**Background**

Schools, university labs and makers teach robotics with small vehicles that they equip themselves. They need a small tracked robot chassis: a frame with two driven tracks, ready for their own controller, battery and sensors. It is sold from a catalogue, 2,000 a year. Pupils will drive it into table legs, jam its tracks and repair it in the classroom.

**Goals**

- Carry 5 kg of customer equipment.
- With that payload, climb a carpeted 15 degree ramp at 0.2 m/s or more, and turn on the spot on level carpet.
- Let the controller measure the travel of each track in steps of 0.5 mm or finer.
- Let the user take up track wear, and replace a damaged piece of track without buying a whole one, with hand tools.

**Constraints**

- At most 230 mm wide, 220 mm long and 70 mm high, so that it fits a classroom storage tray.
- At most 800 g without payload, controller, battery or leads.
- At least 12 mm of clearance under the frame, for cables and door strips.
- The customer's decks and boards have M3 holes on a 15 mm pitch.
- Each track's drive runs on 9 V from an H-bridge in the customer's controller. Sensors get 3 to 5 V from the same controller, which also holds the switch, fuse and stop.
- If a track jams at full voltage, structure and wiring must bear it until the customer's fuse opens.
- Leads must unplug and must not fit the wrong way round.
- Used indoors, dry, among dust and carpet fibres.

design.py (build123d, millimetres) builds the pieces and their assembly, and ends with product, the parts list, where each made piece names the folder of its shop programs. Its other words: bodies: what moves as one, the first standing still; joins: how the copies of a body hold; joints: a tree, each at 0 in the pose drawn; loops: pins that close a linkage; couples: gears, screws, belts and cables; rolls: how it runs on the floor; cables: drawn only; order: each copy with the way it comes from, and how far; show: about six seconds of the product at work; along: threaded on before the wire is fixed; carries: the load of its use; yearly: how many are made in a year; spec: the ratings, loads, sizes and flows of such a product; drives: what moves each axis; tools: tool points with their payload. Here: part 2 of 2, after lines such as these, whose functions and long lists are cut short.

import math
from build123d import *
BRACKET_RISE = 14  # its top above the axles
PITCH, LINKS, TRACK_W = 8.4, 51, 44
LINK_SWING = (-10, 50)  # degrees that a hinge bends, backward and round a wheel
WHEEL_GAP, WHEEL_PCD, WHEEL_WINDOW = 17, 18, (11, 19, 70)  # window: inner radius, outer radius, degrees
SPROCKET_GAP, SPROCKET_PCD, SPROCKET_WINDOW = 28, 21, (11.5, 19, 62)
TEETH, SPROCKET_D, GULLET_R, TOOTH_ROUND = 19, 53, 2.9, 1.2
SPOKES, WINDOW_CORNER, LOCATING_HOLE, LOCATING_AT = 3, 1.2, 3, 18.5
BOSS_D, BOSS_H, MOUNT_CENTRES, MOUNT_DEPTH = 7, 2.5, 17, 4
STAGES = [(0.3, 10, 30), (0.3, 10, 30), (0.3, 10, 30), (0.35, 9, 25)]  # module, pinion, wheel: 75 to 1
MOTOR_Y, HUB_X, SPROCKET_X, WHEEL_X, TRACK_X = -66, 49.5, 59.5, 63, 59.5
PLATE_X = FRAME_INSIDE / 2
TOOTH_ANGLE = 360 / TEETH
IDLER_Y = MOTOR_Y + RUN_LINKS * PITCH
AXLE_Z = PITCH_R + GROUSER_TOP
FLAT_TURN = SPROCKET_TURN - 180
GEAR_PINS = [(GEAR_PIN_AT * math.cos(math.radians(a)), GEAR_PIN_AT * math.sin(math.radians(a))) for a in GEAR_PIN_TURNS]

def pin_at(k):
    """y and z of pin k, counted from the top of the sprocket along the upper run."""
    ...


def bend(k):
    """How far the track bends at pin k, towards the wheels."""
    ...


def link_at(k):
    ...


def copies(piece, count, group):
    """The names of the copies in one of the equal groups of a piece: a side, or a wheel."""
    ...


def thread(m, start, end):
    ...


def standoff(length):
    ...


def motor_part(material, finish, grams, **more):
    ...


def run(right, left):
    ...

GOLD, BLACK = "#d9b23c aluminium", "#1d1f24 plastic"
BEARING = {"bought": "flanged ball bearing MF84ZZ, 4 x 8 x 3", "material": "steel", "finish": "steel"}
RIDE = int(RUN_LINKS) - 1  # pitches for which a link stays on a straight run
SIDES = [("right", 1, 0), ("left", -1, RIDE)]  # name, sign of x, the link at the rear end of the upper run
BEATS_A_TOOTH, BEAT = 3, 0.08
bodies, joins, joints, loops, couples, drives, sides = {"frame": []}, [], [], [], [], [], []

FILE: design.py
for n, (side, s, lead) in enumerate(SIDES):
    out, back = [s, 0, 0], [-s, 0, 0]
    (plate, box, bush, shaft, can, bell, rotor, board, socket, magnet, cap, hub_copy, inner, outer, centre_screw) = (f"{piece}-{n + 1}" for piece in (
        "Side plate", "Gearbox", "Output bush", "Output shaft", "Motor can", "End bell", "Motor rotor", "Encoder board",
        "Encoder socket", "Encoder magnet", "Encoder cap", "Drive hub", "Inner sprocket", "Outer sprocket", "Hub screw"))
    brushes, train = copies("Motor brush", 2, n), [rotor, *(f"{nth} gear-{n + 1}" for nth in ("First", "Second", "Third")), shaft]
    links, pins = copies("Track link", LINKS, n), copies("Track pin", LINKS, n)
    posts, screws, grubs = copies("Sprocket standoff", SPOKES, n), copies("Disc screw", 2 * SPOKES, 3 * n), copies("Set screw", 2, n)

    # motor, gear train and sprocket
    names = [f"{side} {name}" for name in ("rotor", "first gear", "second gear", "third gear", "sprocket")]
    members = [[rotor, magnet], *[[gear] for gear in train[1:-1]], [shaft, hub_copy, inner, outer, centre_screw, *posts, *screws, *grubs]]
    for name, member, (u, v) in zip(names, members, [(0, 0), *GEAR_PINS, (0, 0)]):
        bodies[name] = member
        joints.append({"name": name, "type": "hinge", "on": "frame", "moves": name, "at": [s * PLATE_X, s * (MOTOR_Y - u), AXLE_Z + v], "axis": [-1, 0, 0]})
    for k, (_, pinion, wheel) in reversed(list(enumerate(STAGES))):
        couples.append({"follows": names[k], "drive": names[k + 1], "ratio": -wheel / pinion, "between": train[k:k + 2], "unit": True})
    drives.append({"joint": names[-1], "by": [can, rotor], "rated": 0.29, "peak": 0.93, "speed": 900})
    joins += [[socket, board, "solder"], *[[board, brush, "solder"] for brush in brushes], [magnet, rotor, "glue"], [cap, board, "snap"]]
    joins += [[pin, link, "press"] for pin, link in zip(pins, links)]
    steps = [
        {"put": [plate]},
        {"group": f"{side} motor", "steps": [
            {"put": [box, bush, can, bell, *train, *brushes, *copies("Field magnet", 2, n)]},
            {"group": f"{side} encoder", "steps": [{"put": [board]}, {"put": [socket], "from": back, "travel": 10}]},
            {"put": [f"@{side} encoder"], "from": back, "travel": 15},
            {"put": [magnet], "from": back, "travel": 10},
            {"put": [cap], "from": back, "travel": 20}]},
        {"put": [f"@{side} motor"], "from": back, "travel": 25},
        {"put": copies("Motor screw", 2, n), "from": out, "travel": 20},
        {"group": f"{side} sprocket", "steps": [
            {"put": [hub_copy]}, {"put": [inner], "from": out, "travel": 35},
            {"put": posts, "from": out, "travel": 35}, {"put": screws[:SPOKES], "from": back, "travel": 25},
            {"put": [outer], "from": out, "travel": 20}, {"put": [centre_screw], "from": out, "travel": 25}, {"put": screws[SPOKES:], "from": out, "travel": 15}]},
        {"put": [f"@{side} sprocket"], "from": out, "travel": 20},
        {"put": grubs, "from": [0, s * math.cos(math.radians(FLAT_TURN)), math.sin(math.radians(FLAT_TURN))], "travel": 30}]

    # road wheel and idler
    # The axle lines up a wheel's two bearings before the outer disc's screws are tightened. On the plate, the axle screw goes in first
    # and carries the washers; the axle is screwed on to it, and a 6 mm spanner holds its flats. It counts as part of the frame
    washers = copies("Axle washer", 3, n)
    for k, (name, y) in enumerate(((f"{side} road wheel", 0), (f"{side} idler", IDLER_Y))):
        w = 2 * n + k
        discs, cups, cones = copies("Wheel disc", 2, w), copies("Bearing outer", 2, w), copies("Bearing inner", 2, w)
        posts, screws = copies("Wheel standoff", SPOKES, w), copies("Disc screw", 2 * SPOKES, 3 * n + k + 1)
        bodies[name] = [*discs, *cups, *posts, *screws]
        joints.append({"name": name, "type": "hinge", "on": "frame", "moves": name, "at": [s * WHEEL_X, s * y, AXLE_Z], "axis": [-1, 0, 0]})
        joins += [[cup, disc, "press"] for cup, disc in zip(cups, discs)]
        inner_washer = [{"put": washers[2:], "from": out, "travel": 15}] if y == IDLER_Y else []
        steps += [
            {"group": name, "steps": [
                {"put": discs[:1]}, {"put": [cups[0], cones[0]], "from": back, "travel": 10},
                {"put": posts, "from": out, "travel": 25}, {"put": screws[:SPOKES], "from": back, "travel": 15},
                {"put": [f"Stub axle-{w + 1}"], "from": back, "travel": 30},
                {"group": f"{name} outer disc", "steps": [{"put": discs[1:]}, {"put": [cups[1], cones[1]], "from": out, "travel": 10}]},
                {"put": [f"@{name} outer disc"], "from": out, "travel": 15}, {"put": screws[SPOKES:], "from": out, "travel": 15},
                {"put": [f"Retaining washer-{w + 1}"], "from": out, "travel": 10}, {"put": [f"Retaining screw-{w + 1}"], "from": out, "travel": 15}]},
            {"group": f"{name} screw", "steps": [{"put": [f"Axle screw-{w + 1}"]}, *inner_washer]},
            {"put": [f"@{name} screw"], "from": back, "travel": 20},
            {"put": [washers[k]], "from": out, "travel": 60},
            {"put": [f"@{name}"], "from": out, "travel": 50}]

    # track: an endless ring of hinged links
    # The sprocket drives its lugs as a pinion does a rack, and it turns road wheel and idler. It runs without end. The slide is the way
    # of one link along the upper run, where its horns pass between the wheels' discs; each link takes that way in turn
    ring_bodies = [f"{side} link {k + 1}" for k in range(LINKS)]
    bodies |= {name: [link, pin] for name, link, pin in zip(ring_bodies, links, pins)}
    joints.append({"name": f"{side} track", "type": "slide", "on": "frame", "moves": ring_bodies[lead], "axis": [0, 1, 0], "range": [0, RIDE * PITCH],
                   "at": [s * (TRACK_X + TRACK_W / 2), s * pin_at(lead)[0], pin_at(lead)[1]]})
    couples.append({"follows": f"{side} track", "drive": f"{side} sprocket", "ratio": PITCH / TOOTH_ANGLE, "between": [links[0], outer]})
    for k, (name, y) in enumerate((("road wheel", 0), ("idler", IDLER_Y))):
        above = links[round((y - MOTOR_Y) / PITCH) - 1]
        couples.append({"follows": f"{side} {name}", "drive": f"{side} track", "friction": True, "between": [copies("Wheel disc", 2, 2 * n + k)[0], above]})
    closing = lead + LINKS // 2
    for k in [*range(lead + 1, closing + 1), *range(lead, closing - LINKS, -1)]:
        way = 1 if k > lead else -1
        on, moves = [ring_bodies[(k - 1) % LINKS], ring_bodies[k % LINKS]][::way]
        place = {"at": [s * (TRACK_X + TRACK_W / 2), s * pin_at(k)[0], pin_at(k)[1]], "axis": [-s * way, 0, 0]}
        if k == closing:
            loops.append({"between": [on, moves], **place})
        else:
            joints.append({"name": f"{side} pin {k % LINKS + 1}", "type": "hinge", "on": on, "moves": moves, **place,
                           "range": [round(limit - bend(k), 1) for limit in LINK_SWING], "limp": True})

    # The links round the sprocket are laid and pinned one by one; the others are pinned to a strip, which goes over the wheels with the idler
    # at the slack end of its slot, and two pins close the track. Then the idler is drawn out and its screw is tightened with a straight driver,
    # before the side goes on the brackets. On the finished chassis a stub-arm key holds that screw, and the spanner turns the axle.
    laid = [{"put": [link], "from": [s * u for u in tuple(Plane(link_at(k)).z_dir)[:2]] + [Plane(link_at(k)).z_dir.Z], "travel": 12} for k, link in enumerate(links)]
    first, last = 2, LINKS - TEETH // 2 - 3
    steps.append(laid[last])
    for k in range(last + 1 - LINKS, first):
        steps += [laid[k], {"put": [pins[k]], "from": out, "travel": 45}]
    steps += [{"group": f"{side} strip", "steps": [*laid[first:last], {"put": pins[first + 1:last], "from": out, "travel": 45}]},
              {"put": [f"@{side} strip"], "from": [0, s, 0], "travel": 150}, {"put": [pins[first], pins[last]], "from": out, "travel": 45}]
    sides += [{"group": f"{side} side", "steps": steps}, {"put": [f"@{side} side"], "from": out, "travel": 80},
              {"put": copies("Frame screw", 4, n), "from": out, "travel": 65}, {"put": copies("Frame nut", 4, n), "from": back, "travel": 10}]
stages = [(0, 0), (RIDE, RIDE), (RIDE - 4, RIDE - 4), (RIDE, RIDE - 8), (RIDE - 4, RIDE - 4)]
beats = []
for start, end in zip(stages, stages[1:]):
    count = abs(end[0] - start[0]) * BEATS_A_TOOTH
    beats += [[a + (b - a) * k / count for a, b in zip(start, end)] for k in range(1, count + 1)]

product = {
    "name": "Tracked robot chassis",
    "yearly": 2000,
    "pieces": {
        "Side plate": {"folder": "side_plate", "material": "aluminium 6061-T6", "finish": GOLD},
        "Cross bracket": {"folder": "cross_bracket", "material": "aluminium 5052-H32", "finish": GOLD},
        "Wheel disc": {"folder": "wheel_disc", "material": "aluminium 5052-H32", "finish": GOLD},
        "Inner sprocket": {"folder": "inner_sprocket", "material": "aluminium 5052-H32", "finish": GOLD},
        "Outer sprocket": {"folder": "outer_sprocket", "material": "aluminium 5052-H32", "finish": GOLD},
        "Drive hub": {"folder": "drive_hub", "material": "aluminium 6061-T6", "finish": "aluminium"},
        "Stub axle": {"folder": "stub_axle", "material": "stainless steel 303", "finish": "stainless steel"},
        "Track link": {"folder": "track_link", "material": "PA6", "finish": BLACK},
        "Track pin": {"folder": "track_pin", "material": "cold-heading steel C10C", "finish": "blackened steel"},
        "Encoder board": {"folder": "encoder_board", "material": "FR4", "finish": "green"},
        "Encoder cap": {"folder": "encoder_cap", "material": "ABS", "finish": BLACK},
        "Encoder socket": {"bought": "Molex Nano-Fit 105313 socket, 6 ways, right angle, 6.5 A", "material": "PA6", "finish": "white plastic", "grams": 0.8},
        "Encoder magnet": {"bought": "encoder magnet disc 11 x 3 for a 2 mm shaft, 4 poles, plastic-bonded ferrite", "material": "ferrite", "finish": "dark grey plastic", "grams": 1},
        "Gearbox": motor_part("steel", "zinc steel", 25, threads=[thread(3, [0, y, 0], [0, y, MOUNT_DEPTH]) for y in (MOUNT_CENTRES / 2, -MOUNT_CENTRES / 2)]),
        "Output bush": motor_part("bronze", "brass", 1.3),
        "Output shaft": motor_part("steel", "steel", 3.7),
        "First gear": motor_part("steel", "steel", 1),
        "Second gear": motor_part("steel", "steel", 1),
        "Third gear": motor_part("steel", "steel", 1),
        "Motor can": motor_part("steel", "zinc steel", 17),
        "Field magnet": motor_part("ferrite", "dark grey plastic", 4.7),
        "End bell": motor_part("PA6", BLACK, 1.8),
        "Motor brush": motor_part("brass", "brass", 0.2),
        "Motor rotor": motor_part("steel", "copper", 24),
        "Bearing outer": BEARING,
        "Bearing inner": BEARING,
        "Wheel standoff": standoff(WHEEL_GAP),
        "Sprocket standoff": standoff(SPROCKET_GAP),
        "Frame screw": {"bought": "ISO4762 M4x10", "finish": "stainless steel"},
        "Frame nut": {"bought": "ISO4032 M4", "finish": "stainless steel"},
        "Axle screw": {"bought": "ISO4762 M4x12", "finish": "stainless steel"},
        "Axle washer": {"bought": "large or penny washer M4, 16 x 1.2, zinc steel", "material": "steel", "finish": "zinc steel"},
        "Hub screw": {"bought": "ISO4762 M4x16", "finish": "stainless steel"},
        "Disc screw": {"bought": "ISO4762 M3x8", "finish": "stainless steel"},
        "Motor screw": {"bought": "ISO7380 M3x6", "finish": "blackened steel"},
        "Set screw": {"bought": "ISO4026 M3x4", "finish": "blackened steel"},
        "Retaining screw": {"bought": "ISO7045 M2x6", "finish": "stainless steel"},
        "Retaining washer": {"bought": "ISO7089 M2", "finish": "stainless steel"},
    },
    "bodies": bodies,
    "joins": joins,
    "joints": joints,
    "loops": loops,
    "couples": couples,
    "drives": drives,  # rated at 100 rpm, peak at stall, speed without load
    "tools": [{"on": "Cross bracket-1", "at": [0, 0, AXLE_Z + BRACKET_RISE], "payload_kg": 5}],  # both brackets share the payload
    "carries": [{"on": ["Cross bracket-1", "Cross bracket-2"], "newtons": 49}],
    "order": [{"put": ["Cross bracket-1", "Cross bracket-2"]}, *sides],
    "rolls": {"along": [0, 1, 0], "wheels": []},
    "show": [run(*beat) for beat in beats],
    # The chassis is sold without controller, battery or leads; its electrics end at the two keyed six-way sockets.
    # Motor rail: 9 V from an H-bridge of the user's controller, 1.2 A rated and 4.5 A stalled a motor; socket pins 1 and 6, board, terminals, brushes.
    # The socket bears 6.5 A a contact, and the board's tracks are 2.2 wide on both sides, so both carry a stall.
    # Sensor rail: 3 to 5 V from the same controller, 10 mA an encoder; pins 3 and 4. Channels A and B return on pins 2 and 5.
    # The switch, fuse and stop that cut the motor rail belong to that controller. There is no brake or fan.
    "cables": [],
    "spec": {"size": [207, 197, 60], "grams": 710, "volts": 9,
             "loads": [{"joint": drive["joint"], "newton_metres": drive["peak"]} for drive in drives]},
}
